**Kick-off: six-wheeled unmanned carrier**

Rescue services and army medical units keep asking our dealers for a machine that takes stores forward over rough ground and brings casualties back, without a driver. We will build a six-wheeled, battery-electric unmanned ground vehicle for them, 100 a year. It belongs in the middle of the market: cost matters, but not ahead of a casualty's safety. Dealers must be able to maintain it with ordinary workshop tools and trade spares.

It carries 400 kg of cargo, or two people lying down. They lie on the customers' folding stretchers, 1,990 mm long and 420 mm wide. Each stands on three pairs of stirrup feet, 374 mm apart across; the rows are 545 and 500 mm apart. A foot is 48 mm wide and 24 mm long, with a 6 mm sole. One medic in gloves must be able to secure a loaded stretcher without reaching under the casualty. The load surface may be no higher than 900 mm.

For transport it must fit within 2.5 m length, 1.65 m width and 2.0 m height, and weigh no more than 650 kg empty.

Fully laden, it must:
- reach 9 km/h, to keep up with a jogging escort
- climb a 20% slope on soft ground
- turn on the spot on grass and gravel
- cover 15 km of soft ground on one charge
- clear obstacles 180 mm high between its wheels

Dealers' chargers suit 51.2 V batteries. The vehicle works in mud, rain and splashing water, to IP54.

It is driven remotely by day and night, so it carries cameras, two radio aerials, a satellite terminal and a positioning antenna, with a clear view for each. A bystander on either side must be able to stop it. If it dies in the field, the crew must be able to free its wheels from outside, without tools, and tow it away.

Processes and suppliers are open.

**Design reasoning**

## What the load asks of the wheels

I set a mass budget of 513 kg with both stretchers. The parts as drawn add up to about 590 kg, so I size everything for 990 kg laden, or 9.71 kN.

On soft ground I take a rolling resistance of 0.1. A 20% slope then needs 9.71 × (0.196 + 0.098) = 2.86 kN, which is 471 N m a side on 660 mm tyres.

Turning on the spot is harder. If the four end wheels slide sideways at a grip of 0.8, each side needs 0.8 × 9.71 kN × 4/6 × 0.73 / 1.18 × 0.33 m = 1,060 N m. Rolling drag on grass or gravel, taken as 0.05, adds 80 N m. That sets the peak torque.

## Two stretchers leave no room between the tyres

The stretchers are longer than the permitted width, so they lie lengthwise. One above the other would put a casualty far above 900 mm. Side by side and touching, their feet take 844 mm, and 904 mm is free between the tyres. The remaining 60 mm can't hold two side walls, clearance to the tyres and a medic's hand. The deck therefore goes over the wheels.

Its height adds up from the ground: tyre 660, gap 23, side sponson 72, bearer 35, squeezed gasket 4 and panel 3 make 797 mm.

Sprung wheels with 100 mm of upward travel would raise this to at least 874 mm. That is still allowed, but each axle would need a drive that follows its movement. At this speed I choose rigid axles and let the tyres do the springing. The casualty's ride has to be tried. A 3 g jolt can worsen an injury, so the stretcher mounts must sit on a sprung, damped frame; its travel has to be worked out within the 103 mm left below 900 mm, and it adds weight.

## Steering and drive without steered wheels

The gap between tyre and hull wall is 37 mm, so a tyre this wide can't swing. The carrier steers by driving its two sides differently.

A motor in each wheel would remove the chains, but would need six motors, brakes and controllers out in the mud. A wheel left to do the work alone would also have only its own motor. One motor a side, inside the hull, can send its whole torque to whichever wheel grips.

Each motor gives 16 N m at 3,300 rpm. A 20:1 planetary gearbox and a 13:26 chain stage make 40:1. At 92% that is about 585 N m a side and 82 rpm, or 10.3 km/h. At the controller's limit of 32 N m it is 1,175 N m. The chain wheel can't grow much: one of 30 teeth with its chain would reach 99 mm below the axle, and the floor lies at 98 mm.

The gearbox's taper roller bearings see 640 N m / 39.8 mm = 16.1 kN from the duplex chain at peak, against 20 kN allowed briefly. Sealed 530 chains run from the middle axle to both end axles. Even the side's whole peak through one chain is 1,175 / 0.0785 = 15.0 kN, against a strength of 46 kN. The idler bends that chain by about 25 degrees and so carries some 6.5 kN; its bearing is rated at 12 kN static.

A 23 N m brake on each motor holds 920 N m at the wheels, before losses. The 20% slope needs 314 N m.

## Axles that come out sideways

In a spot turn a wheel puts 1.62 kN × 0.134 m + 1.30 kN × 0.33 m = 645 N m on its axle. Two bearings 217 mm apart take this as a couple of 3.0 kN. On the middle axle the primary chain adds up to 16.1 kN between them. The outer is a sealed spherical roller bearing, the inner a flange unit. Both align themselves, because a welded hull is never exact; shims take up its width.

The 45 mm shafts are 42CrMo4. Each outer housing is turned from 6061 and bolted on from outside, with an O-ring, a double-lip seal and an acetal mud shield. Once the wheel is off and the inner end released, axle and housing withdraw as a cartridge.

## A folded hull with two inner rails

At 100 a year, press tools or castings don't pay. The hull is laser-cut and folded sheet, tabbed and welded: 2 mm S355 for floor, walls, nose and tail, and 1.5 to 2 mm S235 for most other skins. This asks for flat facets, simple bends and relief at corners.

A 2 mm floor can't carry bearings and drives alone. Two 4 mm rails carry the inner bearings, motors and battery members. They are welded to the floor, to the rake at the tail and to a knee at the nose, and tied to the side walls beside the motors. The knees also stand right behind the tow lugs. With the lugs 20 mm to the side, the 5.3 kN that a tow bar can put on one of them would load the 2 mm nose plate with up to 106 N m, and 85 mm of it yields at 20.

Four 3 mm aluminium deck panels lie on 35 mm box tubes. With 4 kN spread over the deck, the most loaded cross tube carries about 720 N between the walls: 720 × 826 / 8 = 74 N m, or some 45 MPa at its screw hole. Two loaded stretchers of 142 kg each are harsher, because they stand on feet: about 255 N from each inner foot, 353 mm in from the wall, makes 90 N m and 55 MPa. A 3 g jolt gives about 165 MPa, against 235. The casualties' sprung frame will load the tubes at other points, so this sum must be redone for it.

## One latch for each casualty

The medic pushes the stretcher forward until its front soles lie under two fixed hooks. The blocks beneath the hooks stop it. Flared guides centre the outer rear foot, and one latch at the deck's edge swings through that stirrup. A spring plunger locks the latch; it must be lifted 8 mm before the latch turns. Straps would suit any stretcher, but they take longer and need a hand beneath. The price is that these mounts fit only the specified stretcher.

## Eyes and aerials above the casualties

A twin-hoop arch of 42.4 mm tube straddles the deck. It carries the satellite terminal, positioning antenna, aerials, a fixed camera and a pan-tilt camera. More cameras sit in nose, corner pockets and tail. An emergency stop is fixed inside each side of the arch, about 0.9 m up.

## Power and cables

Two 51.2 V, 70 Ah packs hold 7.2 kWh. Both motors at rated power draw 2 × 5.53 / (0.89 × 0.97) = 12.8 kW, or 291 A at 44 V; with the converter I allow 310 A, and 510 A at peak. Hence a 400 A fuse, a 500 A isolator and contactor, and 95 mm² leads in the shared path. Each pack and controller has its own 200 A fuse and 35 mm² leads.

The signal cables to arch and tail lie on the chain guards, and power cables pass beside the packs, so that these lift out. Most arch cables run inside its tubes, and all unplug under the deck. Filter fans in the tail change the hull's air.

Motors, gearboxes, brakes, chains, sprockets, bearings, wheels and most electronics are bought; the control board is our own.

## Building and servicing it from above

The hull is welded, coated and waxed inside. Sprockets are lowered in and the axle cartridges pushed through them. Drives, idlers and chains follow, then guards, controllers, boxes and packs. Wheels, the equipped arch and the deck come last.

With the deck off, a draw screw tightens each primary chain and jack screws the side chains, all from above. The packs charge in place, but changing one means lifting the deck.

## Check against the brief

- **Payload, 400 kg or two stretchers:** the room is there, but the need is missed until the casualties lie on a sprung frame. Its springs, damping, travel and weight have to be worked out. It must leave room for the cargo or bear it, as stores go out on the run that brings casualties back. Hull strength to be tested. The rails' sharp corners and the tow lugs' surroundings need proving on the first hull.
- **Load height:** met by the deck, 797 mm; the height of the casualties' sprung frame is still open.
- **Securing by one medic:** nothing is worked under the casualty; to be tried in gloves.
- **Transport size:** met, 2,249 × 1,456 × 1,780 mm, where 2,500 × 1,650 × 2,000 is allowed.
- **Empty mass, 650 kg:** about 590 kg by estimate, without the cables and the sprung frame; to be weighed. It is 15% over my own budget.
- **Speed:** 10.3 km/h by calculation on an unsquashed tyre; to be tested.
- **Slope:** 471 N m needed, 585 rated. I expect the controllers to derate after some ten minutes at full rated power; to be tested.
- **Turning on the spot:** 1,140 N m needed at a grip of 0.8, of 1,175 at peak, for short spells only. Some 30 kg more, cables and sprung frame included, would use up this margin. So the reduction must be raised before release: a chain wheel of 28 teeth would clear the floor by 5 mm and give 1,265 N m, but only 9.5 km/h, so the speed on squashed tyres has to be worked out with it. On grippier ground the laden carrier may have to turn in a curve. To be tested.
- **Range:** 971 N × 15 km / 0.79 = 5.1 kWh, and about 0.5 kWh for electronics, of 7.2. Turning costs extra; to be tested.
- **Clearance:** 205 mm under the hanging tow shackles and 212 mm under the drain plugs, on unsquashed tyres. Laden, the tyres may give by 25 mm at most; to be tested.
- **51.2 V:** met.
- **IP54:** to be tested. A screw stands 34 mm from each front gasket corner of the main panel; without it the nearest would be 145 mm away, and the corner might lift.
- **Cameras and aerials:** all have places; their views, by day and by night, and radio reception are to be tested.
- **Stops on both sides:** there is one within reach on each side; the stopping distance is to be tested.
- **Towing:** two T-handles in the tail release the brakes and lock open. With both brakes open, a 20% slope pulls the carrier with 1.9 kN, and a rope can't stop it running into the crew. So each carrier comes with a rigid A-shaped tow bar, 1.2 m long and welded from the arch's tube, which travels on the crew's vehicle. Its two forks are pinned to the lugs by hand, in place of the shackles, before the handles are pulled, and stay on until they are back in. In a tight curve the tyres resist with 0.8 × 9.71 × 4/6 × 0.73 = 3.78 kN m, which takes 3.78 / 2.19 = 1.73 kN sideways at the bar's eye. With half the pull for a soft 20% slope, one lug gets 1.73 × 1.2 / 0.535 + 1.43 = 5.3 kN lengthwise and about 1.2 kN sideways. That is 44 MPa under a 12 mm pin and some 20 MPa at the lug's root, which the lugs bear; the nose around them is still to be proved. Towing with the bar, on a slope and in curves, is to be tested.
- **Dealer service:** missed for six kinds of part. Drives, chains, bearings and wheels are trade spares on ordinary screws, but the control board, axles, hubs, outer bearing housings, mud shields and the sprockets on axles and gearboxes are made to our drawings and must come from us. Trade axles and hubs would need a new drive layout, so I ask the buyer: will it do if dealers stock these six? The idlers have fewer than three teeth in mesh, so a wear run under full load must show before release whether they can stay or flanged rollers without teeth have to replace them.
- **Cost:** not costed.

## What comes next

The model that follows has no sprung frame, no tow bar, and no trade axles or hubs.

1. Design the casualty's springing and try it: holds up release.
2. Draw the tow bar with its forks and pins, then try it, and the nose around its lugs, on a slope and in curves: holds up release.
3. Get the buyer's answer on spares: holds up release, as a no means a new drive layout.
4. Raise the reduction, which is still 40:1 in the model, and work out the speed on squashed tyres: holds up release.
5. Run the idlers under full load and check their wear: holds up release.

design.py (build123d, millimetres) builds the pieces and their assembly, and ends with product, the parts list, where each made piece names the folder of its shop programs. Its other words: bodies: what moves as one, the first standing still; joins: how the copies of a body hold; joints: a tree, each at 0 in the pose drawn; stops: copies that meet at the end of a range; couples: gears, screws, belts and cables; rolls: how it runs on the floor; cables: drawn only; order: each copy with the way it comes from, and how far; show: about six seconds of the product at work; slack: loose by nature, but captive; along: threaded on before the wire is fixed; carries: the load of its use; yearly: how many are made in a year; spec: the ratings, loads, sizes and flows of such a product; drives: what moves each axis; tools: tool points with their payload; unit: two parts of one bought reducer or screw. Part 1 of 6:

FILE: design.py
"""Six-wheeled, skid-steered electric carrier for cargo and casualties. x is to its left, y aft, z up; the origin lies on the ground between the middle wheels."""
import math

from build123d import *


def sin(degrees):
    return math.sin(math.radians(degrees))


def cos(degrees):
    return math.cos(math.radians(degrees))


def tan(degrees):
    return math.tan(math.radians(degrees))


def grid(dx, dy, at=(0, 0)):
    return [(at[0] + i * dx / 2, at[1] + j * dy / 2) for i in (SIDES if dx else (0,)) for j in (SIDES if dy else (0,))]


def ring(pcd, count=4, start=45):
    return [(pcd / 2 * cos(start + k * 360 / count), pcd / 2 * sin(start + k * 360 / count)) for k in range(count)]


# ---- Standard sizes
SIDES, WORDS = (1, -1), ("left", "right")
CLEAR = {3: 3.4, 4: 4.5, 5: 5.5, 6: 6.6, 8: 9, 10: 11, 12: 13.5, 14: 15.5, 16: 16.5}  # clearance holes
THREAD_PITCH = {3: 0.5, 4: 0.7, 5: 0.8, 6: 1, 8: 1.25, 10: 1.5, 12: 1.75, 14: 2, 16: 2}
HEX_HEAD = {6: (10, 4), 8: (13, 5.3), 10: (16, 6.4), 12: (18, 7.5), 14: (21, 8.8), 16: (24, 10)}  # ISO 4017: across flats, height
CAP_HEAD = {3: (5.5, 2.5), 4: (7, 3), 5: (8.5, 4), 6: (10, 5), 8: (13, 6), 10: (16, 8), 12: (18, 10)}  # ISO 4762: diameter, key
BUTTON_HEAD = {4: (7.6, 2.2, 2.5), 5: (9.5, 2.75, 3), 6: (10.5, 3.3, 4), 8: (14, 4.4, 5)}  # ISO 7380: diameter, height, key
LOCK_NUT = {6: (5.2, 7)}  # ISO 7040: hexagon's height, whole height
WELD_NUT = {12: (19, 10, 14.8, 1.4), 14: (22, 11, 16.8, 1.8)}  # DIN 929: across flats, height, hole for the collar, collar's height
WASHER = {8: (8.4, 24, 2), 12: (13, 24, 2.5), 16: (17, 30, 3)}  # ISO 7093 M8, ISO 7089 M12 and M16
CLINCH = {4: (5.4, 7.9), 5: (6.4, 8.7)}  # self-clinching nuts: hole, body
STANDOFF_HOLE = 4.2  # self-clinching standoff M3
SINK_D = 8.96  # ISO 10642 M4
SEAM_GAP = 0.05  # fit-up of pieces that are welded between others
TAB_PLAY = 0.2  # of a tab or spigot in its slot
VENT_HOLE = 5  # in tubes that are welded shut
RIVET_NUT_HOLE, RIVET_NUT_HEAD, RIVET_NUT_THREAD = 11, 1.5, (-7.5, -22.5)  # closed-end rivet nut M8
STUB_D, STUB_PITCH, STUB_L = 16, 1.5, 16  # M16 x 1.5 mounting stub of cameras, lamps, aerials and brake releases; their panel seals, and those of isolator and socket, are not drawn
FINE_D, FINE_PITCH, FINE_L, FINE_HOLE = 10, 0.75, 12, 10.5  # M10 x 0.75 stub of couplers and cable adjusters

# ---- Wheels
TYRE_D, AXLE_PITCH, TRACK = 660, 730, 1180
AXLE_Z = TYRE_D / 2
STATIONS = (-AXLE_PITCH, 0, AXLE_PITCH)
BEAD_R, BEAD_HALF, RIM_R, RIM_HALF, BARREL_R = 178, 114, 193, 125, 168  # 14 x 9 inch rim
TREAD_PITCHES = 11
CARCASS = [(BEAD_R, BEAD_HALF), (194, BEAD_HALF), (195, 123), (200, 124), (226, 134, 80), (270, 124), (293, 102), (306, 70), (314, 20)]  # (radius, z) from the bead to the crown
TREAD = [(220, 138), (274, 131), (303, 108), (320, 74), (TYRE_D / 2, 22)]
AIR = [(174, 100), (226, 125), (266, 116), (286, 97), (297, 68), (305, 20)]
SHOULDER_AT = (290, 106, 48)  # radius, z and slope of the plane on which the shoulder's chevrons are drawn
SHOULDER_LUGS = [(0, [(-7, 50), (7, 50), (48, 10), (72, -24), (52, -34), (32, -2), (0, 30), (-32, -2), (-52, -34), (-72, -24), (-48, 10)]),
                 (0, [(-4, 12), (4, 12), (33, -32), (15, -42), (0, -17), (-15, -42), (-33, -32)]),
                 (0.5, [(0, 10), (32, 44), (22, 50), (0, 27), (-22, 50), (-32, 44)])]  # share of a pitch, corners
CROWN_LUGS = [(0, [(-70, 13), (-50, 2), (-11, 38), (-16, 53), (-32, 51)]), (0, [(70, 13), (50, 2), (11, 38), (16, 53), (32, 51)]),
              (0.5, [(-7, 28), (7, 28), (30, 58), (14, 69), (0, 54), (-14, 69), (-30, 58)])]
RIM_FACE, RIM_PAD, RIM_BORE = 40, 14, 60  # the mounting face lies this far outboard of the wheel's middle
RIM_SPOKES, RIM_RIVETS = 8, 16
STUD_PCD = 137  # ATV hub 4 x 137, M12

# ---- Hull; the faceted plates are laid out by their inner faces
SKIN, THIN = 2, 1.5
FLOOR_R, SKIN_R = 4, 2  # inside bend radii
TUB_HALF, FLOOR_Z, HULL_TOP = 415, 230, 755
TUB_IN, FLOOR_TOP, ROOF_Z = TUB_HALF - SKIN, FLOOR_Z + SKIN, HULL_TOP - THIN
BAND_HALF, BAND_Z, BAND_SEAM, BAND_SEAM_YS = 650, 683, 1.5, (-453, 475)  # the band's two seams are welded from behind
FLOOR_TAB, FLOOR_TAB_YS = 40, (-AXLE_PITCH / 2, AXLE_PITCH / 2)  # rails and walls are tabbed to the floor
NOSE_Y, CHIN_Z, CREASE_Z, CREASE_HALF, RAKE, SWEEP = -1087, 541, 645, 313, 23, 30
CREASE_Y = NOSE_Y - (CREASE_Z - CHIN_Z) * tan(RAKE)
CORNER_Y = NOSE_Y + (BAND_HALF - TUB_HALF) * tan(SWEEP)
TAIL_Y, TAIL_WING_Z = 957, 632
TAIL_CUT = 97  # 45 degree rake under the tail
BAR, BAR_WALL, BAR_Y = 30, 1.5, -975  # lower nose bar
BAR_TOP = FLOOR_Z + BAR
RECESS_LOW, RECESS_HIGH, RECESS_TOP = 212, 149, 750  # half widths at sill and lintel
HOOD_HALF, HOOD_Y, HOOD_Z = 124, -1184, 745
BAY_HALF, BAY_Y, BAY_FLOOR = 222, -1040, 648
OPTIC_X, OPTIC_Z, THERMAL_L, DRIVING_L, SMALL_L, LAMP_L = 57, 693, 119, 64, 32, 34
BEZEL_L = (BAND_HALF - TUB_HALF) / cos(SWEEP)
BEZEL_KNEES = [(101, 563), (144, 658)]  # along the bezel, height
UPPER_WINDOW = [(24, 657, 3), (225, 698, 3), (225, 737, 3), (24, 737, 3)]
LOWER_WINDOW = [(24, 566, 3), (89, 582, 3), (119, 653, 3), (24, 634, 3)]
POD_DEPTH = 44
POD_CAMERA, POD_LAMP = (74, 703), (158, 712)
CARRIER = [(31, 684, 3), (120, 684, 3), (208, 703, 3), (208, 732, 3), (31, 732, 3)]
CARRIER_SCREWS = [(39, 708), (116, 708), (198, 716)]
POD_COVER = [(31, 571, 3), (87, 585, 3), (114, 649, 3), (31, 632, 3)]
POD_COVER_SCREWS = [(56, 627), (47, 584)]
POD_HOLE, POD_DRAIN, POD_DRAIN_D = 26, (72, 606), 22
POD_GASKET_T, POD_SPACER = 3, (8, 5.3, 2)  # the spacers leave two thirds of the foam
POD_SEAT = POD_SPACER[2] - POD_DEPTH
FRONT_LEG_Y, REAR_LEG_Y, LEG_BAY = 142, 480, 140
RIB_YS, RIB_HOLE = (-620, -200, *[y + s * LEG_BAY / 2 for y in (FRONT_LEG_Y, REAR_LEG_Y) for s in (-1, 1)]), 36  # each leg of the arch stands between two ribs
CABLE_WAY_YS, CABLE_WAY_L = (-930, FRONT_LEG_Y, REAR_LEG_Y), 120  # into the sponsons
HAND_HOLE, HAND_HOLE_X = 40, 616  # under each leg, to thread its leads, to wax the sponson and to drain it
WALL_SLOTS = [(-745, 170), (-410, 300), (-64, 220), (311, 150), (750, 300), *[(y, CABLE_WAY_L) for y in CABLE_WAY_YS]]  # middle, length
WALL_SLOT_Z, WALL_SLOT_W = 718, 36
ROOF_SLOT_X, ROOF_SLOTS = 449, [(-790, 240), (-410, 300), (-64, 220), (311, 150), (480, 100), (750, 280)]  # under the deck, they open the sponsons to lance and hand: middle, length
LASH_Z, LASH_H, LASH_T, LASH_GAP, LASH_HOLE = 729, 38, 4, 10, 17
LASH_PAD = (20, 65, 8)  # behind the band, from its fold up to the roof
SHORT_LASH_Y, SHORT_LASH_L, SHORT_LASH_PITCH = 800, 205, 41
LONG_LASH_Y, LONG_LASH_L, LONG_LASH_PITCH, LASH_SLOT = -222, 356, 158, 54
LASH_YS = [s * SHORT_LASH_Y + k * SHORT_LASH_PITCH for s in SIDES for k in (-2, 2)] + [LONG_LASH_Y + k * LONG_LASH_PITCH for k in (-1, 0, 1)]
TUBE_D, TUBE_WALL, TUBE_R = 42.4, 2, 90  # arch and bumper
SADDLE_D = TUBE_D + 0.2
BUMPER_OFF, BUMPER_TOP, BUMPER_KNEE, BUMPER_DIVE, BUMPER_TOE = 55, (282, -36), (350, -292), 35, 58  # in the nose plate's frame
SOCKET_D, SOCKET_WALL, SOCKET_FROM = 48.3, 2.9, 29
STANDOFF_D, STANDOFF_ALONG, STANDOFF_COLLAR = 28, 0.27, (42, 5)
LUG_X, LUG_T, LUG_PIN, LUG_R, LUG_HOLE, LUG_TOP = 267.5, 10, (-994, 266), 15, 14, 318  # in line with the nose knees
SHACKLE_PIN, SHACKLE_BOW, SHACKLE_JAW, SHACKLE_INSIDE, SHACKLE_EYE = 12.7, 11.2, 19, (29.5, 43), 27  # bow shackle 7/16 inch, RR-C-271
DRAIN_AT, DRAIN_D, DRAIN_H, DRAIN_THREAD, DRAIN_PITCH = (340, 560), 45, 12, 20, 1.5  # DIN 908 M20 x 1.5
DRAIN_SEAL = (26, 20.2, 1.5)  # DIN 7603 A
ISOLATOR_AT, CHARGE_AT, TAIL_CAMERA_AT, TAIL_HOLE = (0, 560), (-150, 560), (30, 700), 30.5  # x, z in the tail
ISOLATOR_BODY, BOOT_D, BOOT_X, BOOT_DEPTH = (76, 76, 60), 26, 50, 35  # the isolator and the boots on its terminals
RELEASE_AT, FILTER_AT = grid(260, 0, (0, 670)), grid(600, 0, (0, 640))  # brake releases and filter fans, x, z in the tail
FILTER_SIDE, FILTER_FRAME, FILTER_CUT, FILTER_SCREWS, FILTER_BOX, FILTER_DEPTH, FILTER_BORE, FILTER_HOOD = 204, 4, 177, grid(190, 190), 30, 90, 132, 50  # filter fan of size 204
FILTER_PLUGS = grid(150, 0, (0, -75))

# ---- Deck
BEARER, BEARER_WALL = 35, 1.5
FOAM_T, FOAM_SET = 6, 4  # deck gasket and pack pads, free and squeezed; foam is drawn free
M8_SPACER, DECK_SPACER, FOAM_GRIP = (16, 8.4), (22, 8.4), 0.35  # the gaskets keep their spacers when a cover is off
BEARER_X, BEARER_TOP = 490, HULL_TOP + BEARER  # the screw rows lie outboard of the stretchers' feet
BEARER_IN, BEARER_OUT = BEARER_X - BEARER / 2, BEARER_X + BEARER / 2
CROSS_YS = (-960, -625, 105, 560, 925)
BEARER_FROM, BEARER_TO = CROSS_YS[0] - BEARER / 2, CROSS_YS[-1] + BEARER / 2
OUTRIGGER_L, OUTRIGGER_YS, NOSE_OUTRIGGER_L = 90, (-800, -560, -250, 60, 610, 900), 100
DECK_T, DECK_R, DECK_EDGE, RELIEF_R = 3, 4, 34, 3
DECK_TOP = BEARER_TOP + FOAM_SET + DECK_T
DECK_FRONT, DECK_REAR, DECK_SEAM, DECK_WAIST = -1128, 955, 2, 605
FRONT_DECK = [(54, DECK_FRONT), (54, -995), (153, -995), (153, DECK_FRONT), (309, DECK_FRONT), (529, -1018), (529, -885), (592, -885), (592, -986), (BAND_HALF, -957)]
DECK_SLIT = 26  # gap between the edges of the front and the main panel
DECK_SCREW_YS, DECK_HOLE = [(-950, -810, -670), (-595, -480, -340, -200, -70, 70), (150, 280), (600, 760, 915)], 12  # by panel; the holes leave 2 all round for the weldment
CROSS_SCREW_XS = (-245, 0, 245)  # on a seam, one washer holds both panels
CROSS_SCREWS = [(x, y) for y in CROSS_YS for x in CROSS_SCREW_XS]
DECK_RIB, DECK_RIB_L, DECK_RIB_CUT, DECK_RIB_YS = (20, 40), 920, 55, (-790, -440, -260, -60, 330, 745)

# ---- Arch
LEG_X, LEAN, KNEE_Z, ARCH_Z, HOOP_GAP, KINK_Z = 636, 9, 1423, 1617, 162, 1062
FOOT_T, FOOT_X, FOOT_Y, LIP_H = 5, (572, 668), (100, 545), 27
FOOT_TOP = HULL_TOP + FOOT_T
LEG_HOLE, FOOT_HOLE, LEG_HOLE_X = 27, 22, 630  # cable way under each leg: in the roof, in the foot
LEG_HOLES = [(s * LEG_HOLE_X, y) for s in SIDES for y in (FRONT_LEG_Y, REAR_LEG_Y)]
FOOT_BOLT_X, FOOT_PAD, FOOT_PAD_HOLES = 590, (30, LEG_BAY - THIN - 2 * SEAM_GAP, 10), grid(0, 44)
FOOT_BOLT_YS = [y + off for y in (FRONT_LEG_Y, REAR_LEG_Y) for _, off in FOOT_PAD_HOLES]
ARCH_Y = FRONT_LEG_Y + (ARCH_Z - FOOT_TOP) * tan(LEAN)
ARCH_MID, ARCH_TOP = ARCH_Y + HOOP_GAP / 2, ARCH_Z + TUBE_D / 2
GUSSET_T, GUSSET_OFF, GUSSET_TOP, GUSSET_EYE_Y, GUSSET_EYE_R, UPSTAND_Y, UPSTAND_TOP = 4, 12, 803, 285, 21, (190, 285), 876
STOP_BOX, STOP_Y, STOP_Z, STOP_SCREW_PITCH = (40, 72, 66), 230, 842, 50
STOP_X = LEG_X + GUSSET_OFF - STOP_BOX[0] / 2
AERIAL_Z, AERIAL_BRACKET_H, AERIAL_T, AERIAL_SHELF = 1324, 44, 4, 70
AERIAL_Y = FRONT_LEG_Y + HOOP_GAP / 2 + (AERIAL_Z + AERIAL_BRACKET_H / 2 - FOOT_TOP) * tan(LEAN)
LONG_AERIAL, SHORT_AERIAL, AERIAL_PLUG, AERIAL_OUT, AERIAL_BALL_R = 452, 352, 50, 2, 16
TIE_X, TIE_T, TIE_SCREW_PITCH, TIE_THREAD, TIE_DRILL = 195, 12, 70, 14, 18
TOP_HALF, TOP_Y, TOP_T = 210, (226, 470), 4
TRAY, TRAY_Y, TRAY_SCREWS = (280, 238, 44), 361, (220, 70)
TERMINAL_PLUG, PLUG_HOLE = (-80, 372), 18
ARCH_CAMERA, ARCH_CAMERA_Y, ARCH_CAMERA_Z, ARCH_CAMERA_PITCH = (104, 28, 36), 235, 1604, 70
FORK_X, FORK_W, FORK_D, FORK_H = 312, 44, 16, 48
HEAD_Y, HEAD_Z, HEAD_R, HEAD_TILT, HEAD_PCD = 366, 1536, 52, 20, 64
COAX_Z, WIRE_HOLE, WIRE_XS = 1290, 14, (100, -80, -20, 312)  # cable entries of the hoops

# ---- Stretchers
STRETCHER_X, STRETCHER_Y, STRETCHER_L, POLE_HALF, POLE_D, POLE_Z = 247, 10, 1990, 187, 38, 85
TRESTLE_YS, CANVAS_Y = (-555, -10, 490), (-868, 790)
JOINT_YS, HINGE_YS, BELT_YS, PILLOW_Y = (-490, 55), (-471, 45), (-405, 270), 690
CANVAS_T, CANVAS_SAG, CANVAS_GAPS = 3, 22, [(-580, -436), (-30, 108), (462, 518)]
HEM_W, HEM_T, HEM_YS = 36, 1, (-598, -48, 126, 444)
SOLE_T, SOLE_W, STIRRUP_HALF = 6, 24, 24
HOOK_T, HOOK_R, HOOK_W, HOOK_REACH, HOOK_TIP, HOOK_RISE = 4, 8, 28, 22, (8, 32), 15  # fixed hooks over the front soles; the tip is tapered and turned up
HOOK_BLOCK, HOOK_SCREWS, GUIDE_T = 46, [(0, -12), (0, -34)], 8  # the block under a hook stops the sole
HOOK_AT = [(s * x, STRETCHER_Y + TRESTLE_YS[0] - SOLE_W / 2) for s in SIDES for x, _ in grid(2 * POLE_HALF, 0, (STRETCHER_X, 0))]
LATCH_Y, LATCH_R = STRETCHER_Y + TRESTLE_YS[-1], BEARER_X - STRETCHER_X - POLE_HALF  # a latch swings through the outer rear stirrup. Its frame: x inboard from the pivot, y aft
LATCH_T, LATCH_W, LATCH_HUB, LATCH_PLAY, LATCH_TAIL, LATCH_SWING = 8, 20, 14, 4, 65, 90
LATCH_FACE, LATCH_WASHER, LATCH_SCREW, LATCH_POST = SOLE_W / 2 + LATCH_PLAY, (28, 16.4, 1.5), (0, -100), 10
DOWEL_D = 8  # ISO 2338
LATCH_STOP = (-LATCH_FACE - LATCH_W - DOWEL_D / 2, LATCH_HUB + DOWEL_D / 2)
GUIDE_HALF, GUIDE_FLARE, GUIDE_YS, GUIDE_W = STIRRUP_HALF + 0.75, 16, (20, 55), 26  # flared guides on both sides of that stirrup
GUIDE_SCREWS = grid(0, 2 * GUIDE_YS[0], (LATCH_R + GUIDE_HALF + GUIDE_W / 2, 0))
PLUNGER_PIN, PLUNGER_TRAVEL, PLUNGER_THREAD, PLUNGER_HEX, PLUNGER_KNOB = 10, 8, 26, 8, (31, 29)  # index plunger M16 x 1.5
LATCH_SCREW_YS = (LATCH_Y + LATCH_SCREW[1], LATCH_Y)
BEARER_NUT_YS = [y for ys in (*DECK_SCREW_YS, LATCH_SCREW_YS) for y in ys]

# ---- Drive bank. Its frame: X along the hull, Y up from the axle line, Z outward from the centre plane
RAIL_Z, RAIL_T, RAIL_HALF, RAIL_TOP, RAIL_HUMP, HUMP_TOP = 262, 4, 835, 95, (-375, -35), 210
RAIL_TOE = 40  # a rail's rear toe lies on the rake under the tail, and its front toe on a nose knee
POST_XS, POST_TOP = (366, 442), 184  # the rail's posts that carry the tensioners
RAIL_OUT = RAIL_Z + RAIL_T
RAIL_WINDOWS = [(-510, 15, 250, 90), (210, 0, 220, 110), (500, 15, 260, 90), (-205, -38, 200, 56)]  # X, Y, length, height
STAY, STAY_L, STAY_AT = 25, TUB_IN - RAIL_OUT - 2 * SEAM_GAP, (-55, 190)
NOSE_KNEE_T, NOSE_KNEE_TOP, NOSE_KNEE_HEEL = 3, 330, (-845, 295)  # it hangs a rail on the nose and backs the tow lug; in the hull's frame
RAIL_WEB_LEGS, RAIL_WEB_FEET, RAIL_WEB_ARCH, RAIL_WEB_R = (40, 12), (56, 26), 45, 25  # widths at rail and wall; the arch between them passes chain and water
SEAM_RELIEF = 6  # corner radius of knees and webs where they cross an inside seam
DOUBLER_D, DOUBLER_SIDE, DOUBLER_T, DOUBLER_SPIGOT, PILOT_BORE = 150, 124, 12, 104, 95.2
DOUBLER_OUTSIDE = [(DOUBLER_SPIGOT / 2 - 0.5, -SKIN), (DOUBLER_SPIGOT / 2, 0.5 - SKIN), (DOUBLER_SPIGOT / 2, 0), (DOUBLER_D / 2, 0), (DOUBLER_D / 2, DOUBLER_T)]
DOUBLER_BORE = [(PILOT_BORE / 2 + 1, -SKIN), (PILOT_BORE / 2, 1 - SKIN), (PILOT_BORE / 2, DOUBLER_T - 2), (PILOT_BORE / 2 + 0.8, DOUBLER_T)]  # with a lead-in for the O-ring
AXLE_RIB_T, AXLE_RIB_DEPTH, AXLE_RIB_END, AXLE_RIB_TAB, AXLE_RIB_TAB_ZS = 3, 35, 10, 20, (AXLE_Z, 620)  # a rib on each side of a doubler leads the bearing's moment to floor and sponson
AXLE_RIB_YS = [y + s * ((DOUBLER_SIDE + AXLE_RIB_T) / 2 + SEAM_GAP) for y in STATIONS for s in (-1, 1)]
HOUSING_Z = TUB_HALF + DOUBLER_T
HOUSING_PCD, HOUSING_FLANGE, HOUSING_SIDE = 124, 9, 118
BEARING_D, BEARING_W, BEARING_AT, SEAL_D, SEAL_W, SEAL_AT = 85, 28, 15, 72, 8, 46  # BS2-2209 and seal 55 x 72 x 8, from the flange's face
HOUSING_OUTSIDE = [(46.5, -8), (47.5, -7), (47.5, 0), (72, 0), (73, 1), (73, HOUSING_FLANGE - 1), (72, HOUSING_FLANGE), (49, HOUSING_FLANGE, 2), (49, 46), (42, 57)]
HOUSING_BORE = [(43.5, -8), (BEARING_D / 2, -5), (BEARING_D / 2, BEARING_AT + BEARING_W, 0.4), (36.7, BEARING_AT + BEARING_W), (SEAL_D / 2, SEAL_AT - 1), (SEAL_D / 2, SEAL_AT + SEAL_W, 0.4), (31, SEAL_AT + SEAL_W), (31, 57)]
CLIP_T, CLIP_GROOVE_D, CLIP_GROOVE_W = 3, 88.5, 3.15  # DIN 472 85 x 3
O_RING_CORD, O_GROOVE_D, O_GROOVE = 2.5, 91.2, (-5.5, -2.35)  # O-ring 90 x 2.5 on the pilot
AXLE_D, COLLAR_D, SLIDE_FIT, TIGHT_FIT = 45, 55, 0.04, 0.02
UNIT_SIDE, UNIT_BOLTS, UNIT_FLANGE, UNIT_RING = 137, 105, 18, (3, 52.2)  # UCF209
SHIM_T, SHIM_BORE = 1, 114  # none, one or two shims take up the welding tolerance between wall and rail
UNIT_Z = RAIL_Z - SHIM_T
AXLE_END = 210
COLLAR_AT = HOUSING_Z + BEARING_AT + BEARING_W - AXLE_END
COLLAR_L, TAPER_L, TAPER, NUT_THREAD, NUT_PITCH, THREAD_L, END_THREAD, END_DRILL = 34, 58, 0.1, 24, 2, 26, 28, 34
HUB_FACE = TRACK / 2 + RIM_FACE
HUB_L, HUB_PILOT, HUB_FLANGE, HUB_D, HUB_BOSS, SCALLOP_AT, SCALLOP_R = 61, 6, 11, 164, 66, 96, 46
HUB_Z = HUB_FACE + HUB_PILOT - HUB_L
TAPER_AT = HUB_Z - AXLE_END
AXLE_L = TAPER_AT + TAPER_L + THREAD_L
SLIDE_R, SEAT_R, TAPER_R = (AXLE_D - SLIDE_FIT) / 2, (AXLE_D + TIGHT_FIT) / 2, (AXLE_D - TAPER * TAPER_L) / 2
THREAD_AT, THREAD_ROOT = TAPER_AT + TAPER_L, NUT_THREAD / 2 - 1.5
AXLE_PROFILE = [(SLIDE_R - 1, 0), (SLIDE_R, 2), (SLIDE_R, COLLAR_AT - BEARING_W - 2), (SEAT_R, COLLAR_AT - BEARING_W), (SEAT_R, COLLAR_AT, 0.4), (COLLAR_D / 2 - 1.5, COLLAR_AT), (COLLAR_D / 2, COLLAR_AT + 3),
                (COLLAR_D / 2, COLLAR_AT + COLLAR_L), (AXLE_D / 2, COLLAR_AT + COLLAR_L + 14), (AXLE_D / 2, TAPER_AT), (TAPER_R, THREAD_AT),
                (THREAD_ROOT, THREAD_AT), (THREAD_ROOT, THREAD_AT + 4), (NUT_THREAD / 2, THREAD_AT + 4), (NUT_THREAD / 2, AXLE_L - 1.5), (THREAD_ROOT, AXLE_L)]
HUB_BACK, HUB_FRONT = HUB_L - HUB_PILOT - HUB_FLANGE, HUB_L - HUB_PILOT
HUB_OUTSIDE = [(HUB_BOSS / 2 - 1, 0), (HUB_BOSS / 2, 1), (HUB_BOSS / 2, HUB_BACK, 5), (HUB_D / 2 - 1, HUB_BACK), (HUB_D / 2, HUB_BACK + 1), (HUB_D / 2, HUB_FRONT - 1), (HUB_D / 2 - 1, HUB_FRONT),
               (RIM_BORE / 2 - 0.1, HUB_FRONT, 0.4), (RIM_BORE / 2 - 0.1, HUB_L - 1), (RIM_BORE / 2 - 1.1, HUB_L)]
HUB_BORE = [(AXLE_D / 2 + 0.5, 0), ((AXLE_D - TAPER * 0.5) / 2, 0.5), ((AXLE_D - TAPER * HUB_L) / 2, HUB_L)]
KEY_W, KEY_H, KEY_FLOOR, KEY_TOP = 14, 9, 17, 26.3  # DIN 6885 for 45 mm
HUB_KEY, HUB_KEY_FLOOR, HUB_KEY_TOP = (12, 8, 45), 16.5, 24.8  # DIN 6885
PRIMARY_CHAIN, DUPLEX = (19.05, 12.07, 11.68, 16.1, 1.9), 19.46  # ISO 606 12B-2: pitch, roller, inner width, height and thickness of the plates
SIDE_CHAIN = (15.875, 10.16, 9.53, 15, 2.4)  # ISO 10190, sealed chain 530
AXLE_TEETH, WHEEL_TEETH, PINION_TEETH, IDLER_TEETH, SIDE_LINKS, PRIMARY_LINKS = 31, 26, 13, 21, 124, 44
LANE_Z, LANE_HALF, SPROCKET_L, WHEEL_L, SLEEVE_D, SLEEVE_BORE = 369, 19.5, 70, 60, 54, 45.2
PRIMARY_Z = LANE_Z - (SPROCKET_L + WHEEL_L) / 2
CLUSTER_HUB, CLUSTER_DOWELS, CLUSTER_DOWEL_L, WEB_HOLE, WEB_HOLES = 76, ring(60), 30, 22, ring(108, 8)  # the middle axle's sprockets are dowelled into one cluster
END_KEY, MIDDLE_KEY = (LANE_Z, 63), (LANE_Z - WHEEL_L / 2, 125)  # middle, length
OUTER_SLEEVE = HOUSING_Z + BEARING_AT - LANE_Z - SPROCKET_L / 2
LONG_SLEEVE = LANE_Z - SPROCKET_L / 2 - UNIT_Z + UNIT_RING[0]
SHORT_SLEEVE = LONG_SLEEVE - WHEEL_L
END_WASHER_D, END_WASHER_T = 54, 8
SHIELD_AT, SHIELD_R = 478, (COLLAR_D - 0.1) / 2  # a cup that is pressed on the collar and laps the housing's nose
SHIELD_OUTSIDE = [(50.5, 0), (51, 0.5), (51, 12), (34, 19)]
SHIELD_BORE = [(47.5, 0), (47.5, 8, 0.4), (SHIELD_R + 1, 8), (SHIELD_R, 9), (SHIELD_R, 19)]
RING_T, RING_GROOVE_D, RING_GROOVE_W = 2, 52, 2.15  # DIN 471 55 x 2 behind the cup
RING_AT = SHIELD_AT + SHIELD_BORE[-1][1]
MOTOR_X, MOTOR_PLATE, MOTOR_BOLTS, MOTOR_NOTCH = -205, (252, 190, 12), (216, 130), 82
MOTOR_SLOT, MOTOR_SLOT_W, MOTOR_SLOT_Y = 22, 13, -7  # upright, across the chain's pull: 4 down to close the chain, 18 up for its wear
MOTOR_EAR, DRAW_X, DRAW_Y, DRAW_LUG = (22, 30, 50), 137, 76, (20, 14, 6)  # the screw that draws the drive up in its slots, from the gearbox's axis
GEAR_RATIO, GEAR_SIDE, GEAR_L, GEAR_PILOT, GEAR_PCD, PINION_L = 20, 142, 160, 130, 165, 60  # planetary gearbox, frame 142
TERMINAL_BOX_AT, TERMINAL_BOX_TOP, HALL_AT, BRAKE_LEAD_AT = 70, 116, 140, 24
GEAR_Z = RAIL_Z - MOTOR_PLATE[2]
SPLINE_TEETH, SPLINE_SHAFT, SPLINE_HUB = 18, (35.6, 39.6, 0), (36, 40, 0.03)  # DIN 5480 W40 x 2 x 18: root, tip, play of a flank
MOTOR_D, MOTOR_L, MOTOR_FLANGE, MOTOR_SHAFT = 146, 230, 12, 24
BRAKE_D, BRAKE_L, BRAKE_PCD, BRAKE_BORE, ENCODER_D, ENCODER_L, ENCODER_EARS, ENCODER_COLLAR = 130, 55, 112, 20, 58, 28, 76, 8
ANCHOR_T, LEVER_R, LEVER_AT, LEVER_TURN, RELEASE_TRAVEL, RELEASE_D = 4, 125, 46, 45, 20, 6  # hand release of a brake, and its cable
FAN_SIDE, FAN_T, FAN_BORE, FAN_HUB, FAN_GUARD, FAN_SCREWS, FAN_Z = 120, 38, 116, 54, 8, grid(105, 105), 300  # a fan under each motor
FAN_WINDOW = (106, 40)  # in each leg of its stand
IDLER_X, IDLER_W, SLIDER_T, SLIDER_W, SLIDER_L, SLIDER_SLOT, BOSS_D, BOSS_YS = 420, 23, 10, 50, 176, 72, 26, (134, 164)  # 58 of travel take up two pitches of chain
BOSS_SPIGOT, JACK_OFF, JACK_Y, JACK_BAR, JACK_TAB, JACK_L, SLIDER_EAR = 16, 38, 150, (18, 6), 10, 80, (47, 66, 86)  # a jack screw presses each slider down by its ear
BOSS_L, SPACER_L, SPACER_WALL = TUB_IN - LANE_Z - SLIDER_T / 2, LANE_Z - SLIDER_T / 2 - RAIL_OUT, 6  # bolted through, they bridge from wall to rail
BOSS_OUTSIDE = [(BOSS_SPIGOT / 2 - 0.5, -SKIN), (BOSS_SPIGOT / 2, 0.5 - SKIN), (BOSS_SPIGOT / 2, 0), (BOSS_D / 2, 0), (BOSS_D / 2, BOSS_L - 0.5), (BOSS_D / 2 - 0.5, BOSS_L)]
GUARD_T, GUARD_LOW, GUARD_TOP, GUARD_W, GUARD_L, MOTOR_GUARD_L, GUARD_XS, GUARD_SCREW = 1, 73, 225, 76, 456, 380, (-625, 215, 673), (150, 84)

# ---- Supply and control
KEEL, KEEL_L, KEEL_WINDOW_W = (100, 22), 1690, 66  # the windows let in powder and wax
KEEL_WINDOWS = [(0, 185), *[(s * y, length) for s in SIDES for y, length in ((205, 185), (420, 110), (570, 90), (732, 134))]]  # between the floor members: middle, length
MEMBER, MEMBER_WALL = 30, 1.5
MEMBER_TOP = FLOOR_TOP + KEEL[1] + MEMBER
PACK, PACK_Y, PACK_TRAY_H, PACK_PLAY = (400, 220, 260), 420, 30, 1
PACK_Z = MEMBER_TOP + THIN + FOAM_SET
PACK_TOP = PACK_Z + PACK[2]
STRAP_W, STRAP_T, STRAP_OFF, STRAP_HALF, STRAP_BOLT_X, STRAP_END = 25, 2, 80, (PACK[0] + PACK_PLAY) / 2, 226, 240
RAIL_WEB_X = STRAP_OFF - PACK_Y  # in line with the pack member beside the motor
BOX, BOX_Y, BOX_LIP, BOX_MOUNTS, LID_SCREWS, BUFFER_H = (340, 225, 110), 732, 22, (290, 184), (362, 170), 20
BOX_Z = MEMBER_TOP + RIVET_NUT_HEAD + BUFFER_H
SIGNAL_PORT, SIGNAL_H, POWER_PORT, POWER_H = 6, 84, 12, 56  # where the cables leave the boxes: diameters and heights
COMB_T, COMB_L, COMB_SLIT, COMB_LAP, NOTCH_RIM = 3, 326, 1.5, 10, 4  # a slit rubber comb behind open notches takes the cables from above, plugs and lugs on
BOARD, BOARD_AT, BOARD_SCREWS, BOARD_HOLE_D, BOARD_POST = (160, 90, 1.6), (-45, 42), grid(150, 80) + grid(0, 80), 3.2, 10
BOARD_SCREW_AT = [(x + BOARD_AT[0], y + BOARD_AT[1]) for x, y in BOARD_SCREWS]
BOARD_PLUGS = {name: (-63 + 18 * k, 32) for k, name in enumerate(("right stop", "left brake", "supply", "contactor", "pack bus", "drive bus", "right brake", "left stop"))}
BOARD_PLUGS |= {"right lamp": (-54, -32), "computer": (-27, -32), "left lamp": (54, -32)}
ROUTER, ROUTER_AT, SWITCH, SWITCH_AT, COMPUTER, COMPUTER_AT = (80, 70, 30), (82, 42), (150, 56, 28), (78, -48), (86, 60, 30), (-92, -48)
ROUTER_PLUGS = {"right aerial": (54, 58), "terminal": (72, 58), "position": (90, 58), "left aerial": (108, 58), "router link": (90, 22)}
SWITCH_PLUGS = {"tail camera": (36, -32), "arch camera": (126, -32), "head": (144, -32), "switch link": (90, -32), "switch supply": (14, -32), "switch data": (14, -48),
                "right pod": (30, -64), "thermal": (60, -64), "driving": (90, -64), "left pod": (120, -64)}
COMPUTER_PLUGS = {"computer supply": (-126, -32), "supply out": (-58, -32), "computer data": (-58, -48), "computer port": (-72, -66)}
PLUGS = {name: (x + BOARD_AT[0], y + BOARD_AT[1], BOARD_POST + BOARD[2]) for name, (x, y) in BOARD_PLUGS.items()}  # in the control box's frame
PLUGS |= {name: (*at, SKIN + ROUTER[2] + 10) for name, at in (ROUTER_PLUGS | COMPUTER_PLUGS).items()} | {name: (*at, SKIN + SWITCH[2] + 10) for name, at in SWITCH_PLUGS.items()}
FRONT_PORTS = ("right lamp", "left lamp", "right pod", "thermal", "driving", "left pod")
REAR_PORTS = (*list(BOARD_PLUGS)[:8], *list(ROUTER_PLUGS)[:4], *list(SWITCH_PLUGS)[:3], "computer supply")
BUS_Y, BUS_XS, BUS_PITCH, BUS_SCREWS = -58, (-110, 0, 110), 22, 94  # packs' plus, minus, drives' plus
FUSE_AT, CONTACTOR_AT, POLE_PITCH, CONVERTER, CONVERTER_AT = (-99, 30), (99, 30), 60, (80, 74, 32), (0, 30)
CONTACTOR_W, CONTACTOR_SCREWS, POST_D, MAIN_POST_D = 66, 80, 18, 22
CONTACTOR_PLUGS = grid(0, 20, (-25, 0))  # interlock loop, coil
POWER_XS = [x + k * BUS_PITCH / 2 for x, ks in zip(BUS_XS, ((-3, -1), (-3, -1, 1, 3), (1, 3))) for k in ks]  # 35 mm2 leads of packs and controllers, in the front wall
MAIN_XS, MAIN_PORT, MAIN_BOW = (FUSE_AT[0], CONTACTOR_AT[0]), 18, 70  # 95 mm2 leads in the rear wall, and their bow beside the isolator
CHARGE_FUSE, CHARGE_FUSE_AT, CHARGE_DIODE_AT, CHARGE_FUSE_PITCH = (22, 46, 20), (45, 90), (-45, 90), 24
POWER_BOX_SIGNALS = {"supply": (-86, -1), "computer supply": (-68, -1), "motor fans": (68, -1), "contactor": (86, -1), "charge": (-57, 1), "charge minus": (-BUS_PITCH / 2, 1), "filter fans": (7, 1), "pilot": (CONTACTOR_AT[0] + CONTACTOR_PLUGS[0][0], 1)}
POST_SEAT, POST_THREAD, PACK_PLUG_H, LINK_T, LINK_W, EAR_T, CONTROLLER_BASE = POWER_H - POWER_PORT / 2, 15, 16, 6, 24, 3, 6.5
LUG_L, PALM_W, PALM_T, BARREL_L = 36, 17, 3, 24  # tubular lug 35 mm2, M8
MAIN_LUG_L, MAIN_PALM_W, MAIN_PALM_T = 46, 25, 4  # tubular lug 95 mm2, M8
CONTROL_SCREWS = grid(0, ROUTER[1] + 12, ROUTER_AT) + grid(0, SWITCH[1] + 12, SWITCH_AT) + grid(0, COMPUTER[1] + 12, COMPUTER_AT)
POWER_SCREWS = [p for x in BUS_XS for p in grid(BUS_SCREWS, 0, (x, BUS_Y))] + grid(48, 0, FUSE_AT) + grid(CONTACTOR_SCREWS, 0, CONTACTOR_AT) + grid(0, CONVERTER[1] + 12, CONVERTER_AT)
POWER_SCREWS += [p for at in (CHARGE_FUSE_AT, CHARGE_DIODE_AT) for p in grid(CHARGE_FUSE[1] + 12, 0, at)]
PACK_POLES, PACK_PLUGS, CONVERTER_PLUGS = [(-143, 0), (60, 0)], grid(0, 60, (-36, 0)), [(25, 56), (25, 20), (-25, 8), (-25, 40), (7, 56), (7, 8)]
CONTROLLER, CONTROLLER_Y, CONTROLLER_SCREWS, SEAT_T = (200, 110, 50), 292, (180, 90), 6
CONTROLLER_FUSE, CONTROLLER_FUSE_AT = (40, 20, 10), (-52, 35)  # the cover of its input fuse
CONTROLLER_POLES = {"U": (-30, -22), "V": (0, -22), "W": (30, -22), "plus": (-62, 6), "minus": (62, 30), "hall": (-62, -22), "encoder": (62, -22), "bus in": (-15, 28), "bus out": (15, 28)}
LANE_X, LANE_PITCH, LOOM_Z, CLIP_YS = 322, 7.5, AXLE_Z + GUARD_TOP + 3.5, (-480, -40, 380)  # the looms on the chain guards
HANGER_XS, HANGER_DROP = (-220, 220, 250, 280, PACK_PLUGS[0][0], 190), 25  # cable ties under the middle cross bearer
RELEASE_HANGERS = grid(420, 0, (0, CROSS_YS[3]))
COUPLER_XS, COUPLER_L, COUPLER_RIM = (378, 356, 334, 312), 52, 14  # the arch's leads are unplugged on a plate under that bearer


# ---- Sketch and feature helpers
UP = (Align.CENTER, Align.CENTER, Align.MIN)
DOWN = (Align.CENTER, Align.CENTER, Align.MAX)


def outline(*corners):
    """A face through (x, y) corners; a third number is that corner's radius."""
    points = [Vector(c[0], c[1]) for c in corners]
    face = Face(Wire.make_polygon(points))
    if face.normal_at().Z < 0:
        face = Face(Wire.make_polygon(points[::-1]))
    for corner, point in zip(corners, points):
        if len(corner) > 2:
            face = face.fillet_2d(corner[2], [face.vertices().sort_by_distance(point)[0]])
    return face


def both_halves(corners):
    """The corners of one half, then their mirror images across x = 0."""
    return [*corners, *[(-c[0], *c[1:]) for c in reversed(corners)]]


def half_section(*corners):
    """A face of (radius, z) corners, to be revolved about z."""
    return Plane.XZ * outline(*corners)


def holes(d, points):
    """Round holes in the open sketch."""
    with Locations(*points):
        Circle(d / 2, mode=Mode.SUBTRACT)


def tab_slots(length, width, points):
    """Slots for tabs of that size in the open sketch."""
    with Locations(*points):
        Rectangle(length + TAB_PLAY, width + TAB_PLAY, mode=Mode.SUBTRACT)


def left_of(a, b):
    return Vector(a[1] - b[1], b[0] - a[0]).normalized()


def offset_corner(a, b, c, first, second):
    """Where a-b and b-c meet once they are moved to their left by first and second."""
    m, n = left_of(a, b), left_of(b, c)
    turn = m.cross(n).Z
    return (b[0] + (first * n.Y - second * m.Y) / turn, b[1] + (second * m.X - first * n.X) / turn)


def bent_section(path, t, r):
    """The section of a folded sheet that lies to the left of path."""
    near, far = [path[0]], [tuple(Vector(path[0]) + left_of(*path[:2]) * t)[:2]]
    for a, b, c in zip(path, path[1:], path[2:]):
        outside = left_of(a, b).cross(left_of(b, c)).Z > 0
        near.append((*b, r + t if outside else r))
        far.append((*offset_corner(a, b, c, t, t), r if outside else r + t))
    return outline(*near, path[-1], tuple(Vector(path[-1]) + left_of(*path[-2:]) * t)[:2], *far[::-1])

def flange(a, b, t, r, angle, leg, lip=0):
    """A bend and its leg, to the left of the edge a-b of a sheet that lies on z = 0. leg: corners (along the edge, beyond the bend); lip: a return flange on a square leg."""
    along = Vector(b) - Vector(a)
    root = Plane(origin=a, x_dir=along, z_dir=(0, 0, 1))
    hinge = Axis((0, 0, t + r if angle > 0 else -r), (math.copysign(1, angle), 0, 0))
    bend = Solid.revolve(Plane.XZ * outline((0, 0), (along.length, 0), (along.length, t), (0, t)), abs(angle), hinge)
    flat = Solid.extrude(outline(*leg), (0, 0, t))
    if lip:
        flat = flat.fuse(flange(leg[3], leg[2], t, r, -angle, square_leg(leg[2][0] - leg[3][0], lip)))
    return root * bend.fuse(flat.rotate(hinge, abs(angle)))


def square_leg(length, height, before=0, after=0):
    return [(-before, 0), (length + after, 0), (length + after, height), (-before, height)]


def pan(corners, t, r, depth, plain=(), lips=(), lip=0):
    """Base and walls of a folded pan. corners: its outside, anticlockwise; depth: its outside height, negative if folded down; plain: edges without a wall."""
    count = len(corners)
    back = [0 if k in plain else r + t for k in range(count)]
    trios = [(corners[k - 1], corners[k], corners[(k + 1) % count]) for k in range(count)]
    inner = [offset_corner(*trio, back[k - 1], back[k]) for k, trio in enumerate(trios)]
    turns = [math.degrees(math.asin(max(-1, min(1, left_of(a, b).cross(left_of(b, c)).Z)))) for a, b, c in trios]
    relief = [RELIEF_R if (back[k - 1] and back[k]) or turns[k] < 0 else 0 for k in range(count)]
    ears = [relief[k] + r * tan(turns[k] / 2) - 0.3 if relief[k] and turns[k] > 45 else relief[k] - 1.5 if relief[k] and turns[k] > 0 else 0 for k in range(count)]
    base, walls = outline(*inner), []
    for k in range(count):
        j = (k + 1) % count
        if relief[k]:
            base = base.cut(Pos(*inner[k]) * Face(Wire.make_circle(RELIEF_R)))
        if back[k]:
            way = (Vector(inner[k]) - Vector(inner[j])).normalized()
            a, b = Vector(inner[j]) + way * relief[j], Vector(inner[k]) - way * relief[k]
            height = abs(depth) - (r + t) * (2 if k in lips else 1)
            walls.append(flange(a, b, t, r, math.copysign(90, depth), square_leg((b - a).length, height, ears[j], ears[k]), lip if k in lips else 0))
    return base, walls


def rectangle(length, width):
    return [(-length / 2, -width / 2), (length / 2, -width / 2), (length / 2, width / 2), (-length / 2, width / 2)]


def on_plane(plane, *points):
    return [tuple(plane.to_local_coords(Vector(p)))[:2] for p in points]


def facing(at, way):
    """A place whose z points that way."""
    return Plane(origin=at, z_dir=way).location


# ---- Frames of the hull's facets and of the drive banks; z points outward
NOSE = Plane(origin=(0, CREASE_Y, CREASE_Z), x_dir=(1, 0, 0), z_dir=(0, -cos(RAKE), -sin(RAKE)))
BROW = Plane(origin=(0, CREASE_Y, CREASE_Z), x_dir=(1, 0, 0), z_dir=(0, CREASE_Z - ROOF_Z, NOSE_Y - CREASE_Y))
CHEEK = Plane(origin=(CREASE_HALF, CREASE_Y, CREASE_Z), x_dir=(TUB_HALF - CREASE_HALF, NOSE_Y - CREASE_Y, 0), z_dir=(NOSE_Y - CREASE_Y, CREASE_HALF - TUB_HALF, 0))
POD = Plane(origin=(TUB_HALF, NOSE_Y, 0), x_dir=(cos(SWEEP), sin(SWEEP), 0), z_dir=(sin(SWEEP), -cos(SWEEP), 0))
BANK = Plane(origin=(0, 0, AXLE_Z), x_dir=(0, 1, 0), z_dir=(1, 0, 0))
BANKS = [BANK.location, Rot(0, 0, 180) * BANK.location]  # the right bank is the left one, turned round


def rake_y(z):
    return NOSE_Y + (CHIN_Z - z) * tan(RAKE)


def brow_y(z):
    return CREASE_Y + (NOSE_Y - CREASE_Y) * (z - CREASE_Z) / (ROOF_Z - CREASE_Z)


HOOD_ROOT = Vector(RECESS_HIGH, brow_y(RECESS_TOP), RECESS_TOP) + BROW.z_dir * SKIN
HOOD_TOE = Vector(RECESS_LOW, CREASE_Y, CREASE_Z) + BROW.z_dir * SKIN
HOOD = Plane(origin=(0, HOOD_Y, HOOD_Z), x_dir=(1, 0, 0), z_dir=(0, HOOD_Z - HOOD_ROOT.Z, HOOD_ROOT.Y - HOOD_Y))


# ---- Hull
def make_floor():
    with BuildPart() as floor:
        path = [(BAR_Y + BAR - 0.15, 0), (TAIL_Y - TAIL_CUT, 0), (TAIL_Y, TAIL_CUT)]
        extrude(Plane.YZ * bent_section(path, SKIN, FLOOR_R), TUB_IN, both=True)
        with Locations(*grid(2 * DRAIN_AT[0], 0, (0, DRAIN_AT[1]))):
            Hole(DRAIN_THREAD / 2 + 2)
        with Locations(*[(0, y) for y in FLOOR_TAB_YS]):
            Box(2 * TUB_HALF, FLOOR_TAB, SKIN, align=UP)
            with Locations(*grid(RAIL_Z + RAIL_OUT, 0)):
                Box(RAIL_T + TAB_PLAY, FLOOR_TAB + TAB_PLAY, SKIN, align=UP, mode=Mode.SUBTRACT)
    return floor.part


def make_side_wall():
    with BuildPart() as wall:
        with BuildSketch():
            add(outline((NOSE_Y, ROOF_Z), (NOSE_Y, CHIN_Z), (rake_y(BAR_TOP), BAR_TOP), (BAR_Y, BAR_TOP), (BAR_Y, FLOOR_Z),
                        (TAIL_Y - TAIL_CUT, FLOOR_Z, FLOOR_R + SKIN), (TAIL_Y, FLOOR_Z + TAIL_CUT), (TAIL_Y, ROOF_Z)))
            holes(DOUBLER_SPIGOT + TAB_PLAY, [(y, AXLE_Z) for y in STATIONS])
            holes(BOSS_SPIGOT + TAB_PLAY, [(x, AXLE_Z + y) for x, y in BOSS_AT])
            tab_slots(FLOOR_TAB, SKIN, [(y, FLOOR_Z + SKIN / 2) for y in FLOOR_TAB_YS])
            tab_slots(AXLE_RIB_T, AXLE_RIB_TAB, [(y, z) for y in AXLE_RIB_YS for z in AXLE_RIB_TAB_ZS])
            tab_slots(JACK_TAB, JACK_BAR[1], [(x, AXLE_Z + y) for x, y in JACK_AT])
            for y, length in WALL_SLOTS:
                with Locations((y, WALL_SLOT_Z)):
                    SlotOverall(length, WALL_SLOT_W, mode=Mode.SUBTRACT)
        extrude(amount=SKIN)
    return wall.part


def make_axle_rib():
    """x points out from the wall, y is the height above the ground."""
    with BuildPart() as rib:
        with BuildSketch():
            add(outline((0, FLOOR_Z), (AXLE_RIB_END, FLOOR_Z, 3), *[(AXLE_RIB_DEPTH, AXLE_Z + s * DOUBLER_SIDE / 2, 20) for s in (-1, 1)],
                        (AXLE_RIB_END, BAND_Z - AXLE_RIB_DEPTH, 20), (AXLE_RIB_DEPTH, BAND_Z - AXLE_RIB_T), (AXLE_RIB_DEPTH, BAND_Z), (0, BAND_Z)))
            with Locations(*[(0, z) for z in AXLE_RIB_TAB_ZS]):
                Rectangle(2 * SKIN, AXLE_RIB_TAB)
        extrude(amount=AXLE_RIB_T)
    return rib.part


def make_tail_plate():
    with BuildPart() as plate:
        with BuildSketch():
            add(outline(*both_halves([(TUB_HALF, FLOOR_Z + TAIL_CUT - 5), (TUB_HALF, TAIL_WING_Z), (BAND_HALF, BAND_Z), (BAND_HALF, ROOF_Z)])))
            holes(TAIL_HOLE, [ISOLATOR_AT, CHARGE_AT])
            holes(CLEAR[STUB_D], [TAIL_CAMERA_AT, *RELEASE_AT])
            with Locations(*FILTER_AT):
                RectangleRounded(FILTER_CUT, FILTER_CUT, 8, mode=Mode.SUBTRACT)
                holes(CLINCH[4][0], FILTER_SCREWS)
        extrude(amount=SKIN)
    return plate.part


def make_nose_plate():
    low = BAR_TOP + SKIN * sin(RAKE)
    with BuildPart() as plate:
        with BuildSketch():
            add(outline(*both_halves(on_plane(NOSE, (TUB_HALF, rake_y(low), low), (TUB_HALF, NOSE_Y, CHIN_Z), (CREASE_HALF, CREASE_Y, CREASE_Z)))))
        extrude(amount=SKIN)
    return plate.part


def make_brow():
    with BuildPart() as brow:
        with BuildSketch():
            add(outline(*both_halves(on_plane(BROW, HOOD_ROOT, HOOD_TOE, (CREASE_HALF, CREASE_Y, CREASE_Z), (TUB_HALF, NOSE_Y, ROOF_Z)))))
        extrude(amount=SKIN)
    return brow.part


def make_cheek():
    with BuildPart() as cheek:
        with BuildSketch():
            add(outline((0, 0), *on_plane(CHEEK, (TUB_HALF, NOSE_Y, CHIN_Z), (TUB_HALF, NOSE_Y, ROOF_Z))))
        extrude(amount=SKIN)
    return cheek.part


def make_hood():
    front, root, toe = Vector(HOOD_HALF, 0), HOOD.to_local_coords(HOOD_ROOT), HOOD.to_local_coords(HOOD_TOE)
    along = (front - root).normalized()
    out = Vector(-along.Y, along.X)
    angle = math.degrees(math.atan2(-toe.Z, (toe - root).dot(out)))
    setback = SKIN_R * tan(angle / 2)
    a, b = root + along - out * setback, front - out * setback
    tip, length = ((toe - a).dot(along), math.hypot(toe.Z, (toe - root).dot(out)) - setback), (b - a).length
    wing = [(0, 0), (length, 0), (tip[0] + 4, tip[1]), tip]
    with BuildPart() as hood:
        with BuildSketch():
            add(outline(*both_halves([(b.X, b.Y), (a.X, a.Y)])))
        extrude(amount=SKIN)
        add(flange((a.X, a.Y), (b.X, b.Y), SKIN, SKIN_R, -angle, wing))
        add(flange((-b.X, b.Y), (-a.X, a.Y), SKIN, SKIN_R, -angle, [(length - s, h) for s, h in wing]))
    return hood.part


def make_sensor_bay():
    """Back wall on z = 0, sill and sides folded forward; y is the height above the ground."""
    back = SKIN + SKIN_R
    half, low, top = BAY_HALF - back, BAY_FLOOR - SKIN + back, ROOF_Z
    start = low + RELIEF_R
    sill, foot, head = (BAY_Y - brow_y(z) - back for z in (BAY_FLOOR, start, top))
    with BuildPart() as bay:
        with BuildSketch():
            add(outline(*both_halves([(half, low), (half, top)])))
            holes(2 * RELIEF_R, grid(2 * half, 0, (0, low)))
            holes(CLEAR[STUB_D], grid(2 * OPTIC_X, 0, (0, OPTIC_Z)))
        extrude(amount=SKIN)
        add(flange((half - RELIEF_R, low), (RELIEF_R - half, low), SKIN, SKIN_R, 90, square_leg(2 * (half - RELIEF_R), sill, 4.7, 4.7)))
        add(flange((half, top), (half, start), SKIN, SKIN_R, 90, [(0, 0), (top - start + 4.7, 0), (top - start + 4.7, foot), (0, head)]))
        add(flange((-half, start), (-half, top), SKIN, SKIN_R, 90, [(-4.7, 0), (top - start, 0), (top - start, head), (-4.7, foot)]))
    return bay.part


SKIRT_END = BEZEL_L - 8


def sponson(side):
    """Underside on z = 0, with the side band folded up."""
    edge, behind = BAND_HALF - THIN - SKIN_R, POD_DEPTH + SKIN
    front = [POD.from_local_coords((u, 0, -d)) for u, d in ((behind * tan(SWEEP), behind), (SKIRT_END, behind), (SKIRT_END, 0))]
    ends = [CORNER_Y, *[y + s * BAND_SEAM / 2 for y in BAND_SEAM_YS for s in (-1, 1)], TAIL_Y]
    with BuildPart() as shelf:
        with BuildSketch():
            add(outline(*[(side * p.X, p.Y) for p in front], (side * edge, CORNER_Y), (side * edge, TAIL_Y), (side * TUB_HALF, TAIL_Y)))
            holes(HAND_HOLE, [(side * HAND_HOLE_X, y) for y in (FRONT_LEG_Y, REAR_LEG_Y)])
        extrude(amount=THIN)
        for start, end in zip(ends[::2], ends[1::2]):
            add(flange(*[(side * edge, end), (side * edge, start)][::side], THIN, SKIN_R, 90, square_leg(end - start, ROOF_Z - BAND_Z - THIN - SKIN_R)))
        with Locations(*[facing((side * BAND_HALF, y, LASH_Z - BAND_Z), (side, 0, 0)) for y in LASH_YS]):
            Hole(CLEAR[8] / 2, SKIN)
    return shelf.part


def make_left_sponson():
    return sponson(1)


def make_right_sponson():
    return sponson(-1)


def make_sponson_rib():
    width, height = BAND_HALF - THIN - TUB_HALF, ROOF_Z - BAND_Z - THIN
    with BuildPart() as rib:
        with BuildSketch():
            add(outline((0, 0), (width - 6, 0), (width, 6), (width, height), (0, height)))
            holes(RIB_HOLE, [(width * k / 4, height / 2) for k in (1, 2, 3)])
        extrude(amount=THIN)
    return rib.part


SKIRT_PATH = [(0, CHIN_Z), *BEZEL_KNEES, (SKIRT_END, BAND_Z - 1)]


def make_pod_back():
    inner, outer = (POD_DEPTH + SKIN) * tan(SWEEP), (BAND_HALF - THIN - TUB_HALF + POD_DEPTH * sin(SWEEP)) / cos(SWEEP)
    seat = SKIN + 0.3  # on the skirt, with room for its bend
    knees = [offset_corner(*SKIRT_PATH[k:k + 3], seat, seat) for k in (0, 1)]
    slope = (BEZEL_KNEES[0][1] - CHIN_Z) / BEZEL_KNEES[0][0]
    shelf = BAND_Z + THIN
    with BuildPart() as back:
        with BuildSketch():
            add(outline((inner, knees[0][1] - slope * (knees[0][0] - inner)), *knees, (SKIRT_END - 1, shelf), (outer - 4, shelf), (outer, shelf + 4), (outer, ROOF_Z), (inner, ROOF_Z)))
            holes(POD_HOLE, [POD_CAMERA, POD_LAMP])
            holes(POD_DRAIN_D, [POD_DRAIN])
            holes(CLINCH[5][0], CARRIER_SCREWS + POD_COVER_SCREWS)
        extrude(amount=SKIN)
    return back.part


def pod_skirt(side):
    """A strip under the corner pocket; its lower end is cut to the tub's wall."""
    depth = POD_DEPTH + SKIN
    along = (Vector(SKIRT_PATH[1]) - Vector(SKIRT_PATH[0])).normalized()
    near, far = SKIN * along.Y / along.X, (depth * tan(SWEEP) + SKIN * along.Y) / along.X
    with BuildPart() as skirt:
        extrude(bent_section(SKIRT_PATH, SKIN, SKIN_R), depth, dir=(0, 0, -side))
        with BuildSketch(Plane(origin=SKIRT_PATH[0], x_dir=along, z_dir=(-along.Y, along.X, 0))):
            add(outline((-1, 0), (near, 0), (far, side * depth), (-1, side * depth)))
        extrude(amount=SKIN + 1, both=True, mode=Mode.SUBTRACT)
    return skirt.part


def make_left_pod_skirt():
    return pod_skirt(1)


def make_right_pod_skirt():
    return pod_skirt(-1)


def make_bezel():
    with BuildPart() as bezel:
        with BuildSketch():
            add(outline((0, CHIN_Z), *BEZEL_KNEES, (BEZEL_L, BAND_Z), (BEZEL_L, HULL_TOP), (0, HULL_TOP)))
            add([outline(*UPPER_WINDOW), outline(*LOWER_WINDOW)], mode=Mode.SUBTRACT)
        extrude(amount=SKIN)
    return bezel.part


def pierced(corners, t, *rows):
    """A flat piece with rows of holes: diameter, places."""
    with BuildPart() as flat:
        with BuildSketch():
            add(outline(*corners))
            for d, points in rows:
                holes(d, points)
        extrude(amount=t)
    return flat.part


def make_pod_carrier():
    return pierced(CARRIER, SKIN, (CLEAR[STUB_D], [POD_CAMERA, POD_LAMP]), (CLEAR[5], CARRIER_SCREWS))


def make_carrier_gasket():
    return pierced(CARRIER, POD_GASKET_T, (POD_HOLE, [POD_CAMERA, POD_LAMP]), (POD_SPACER[0] - FOAM_GRIP, CARRIER_SCREWS))


def make_pod_cover():
    return pierced(POD_COVER, SKIN, (CLEAR[5], POD_COVER_SCREWS))


def make_cover_gasket():
    return pierced(POD_COVER, POD_GASKET_T, (POD_SPACER[0] - FOAM_GRIP, POD_COVER_SCREWS))
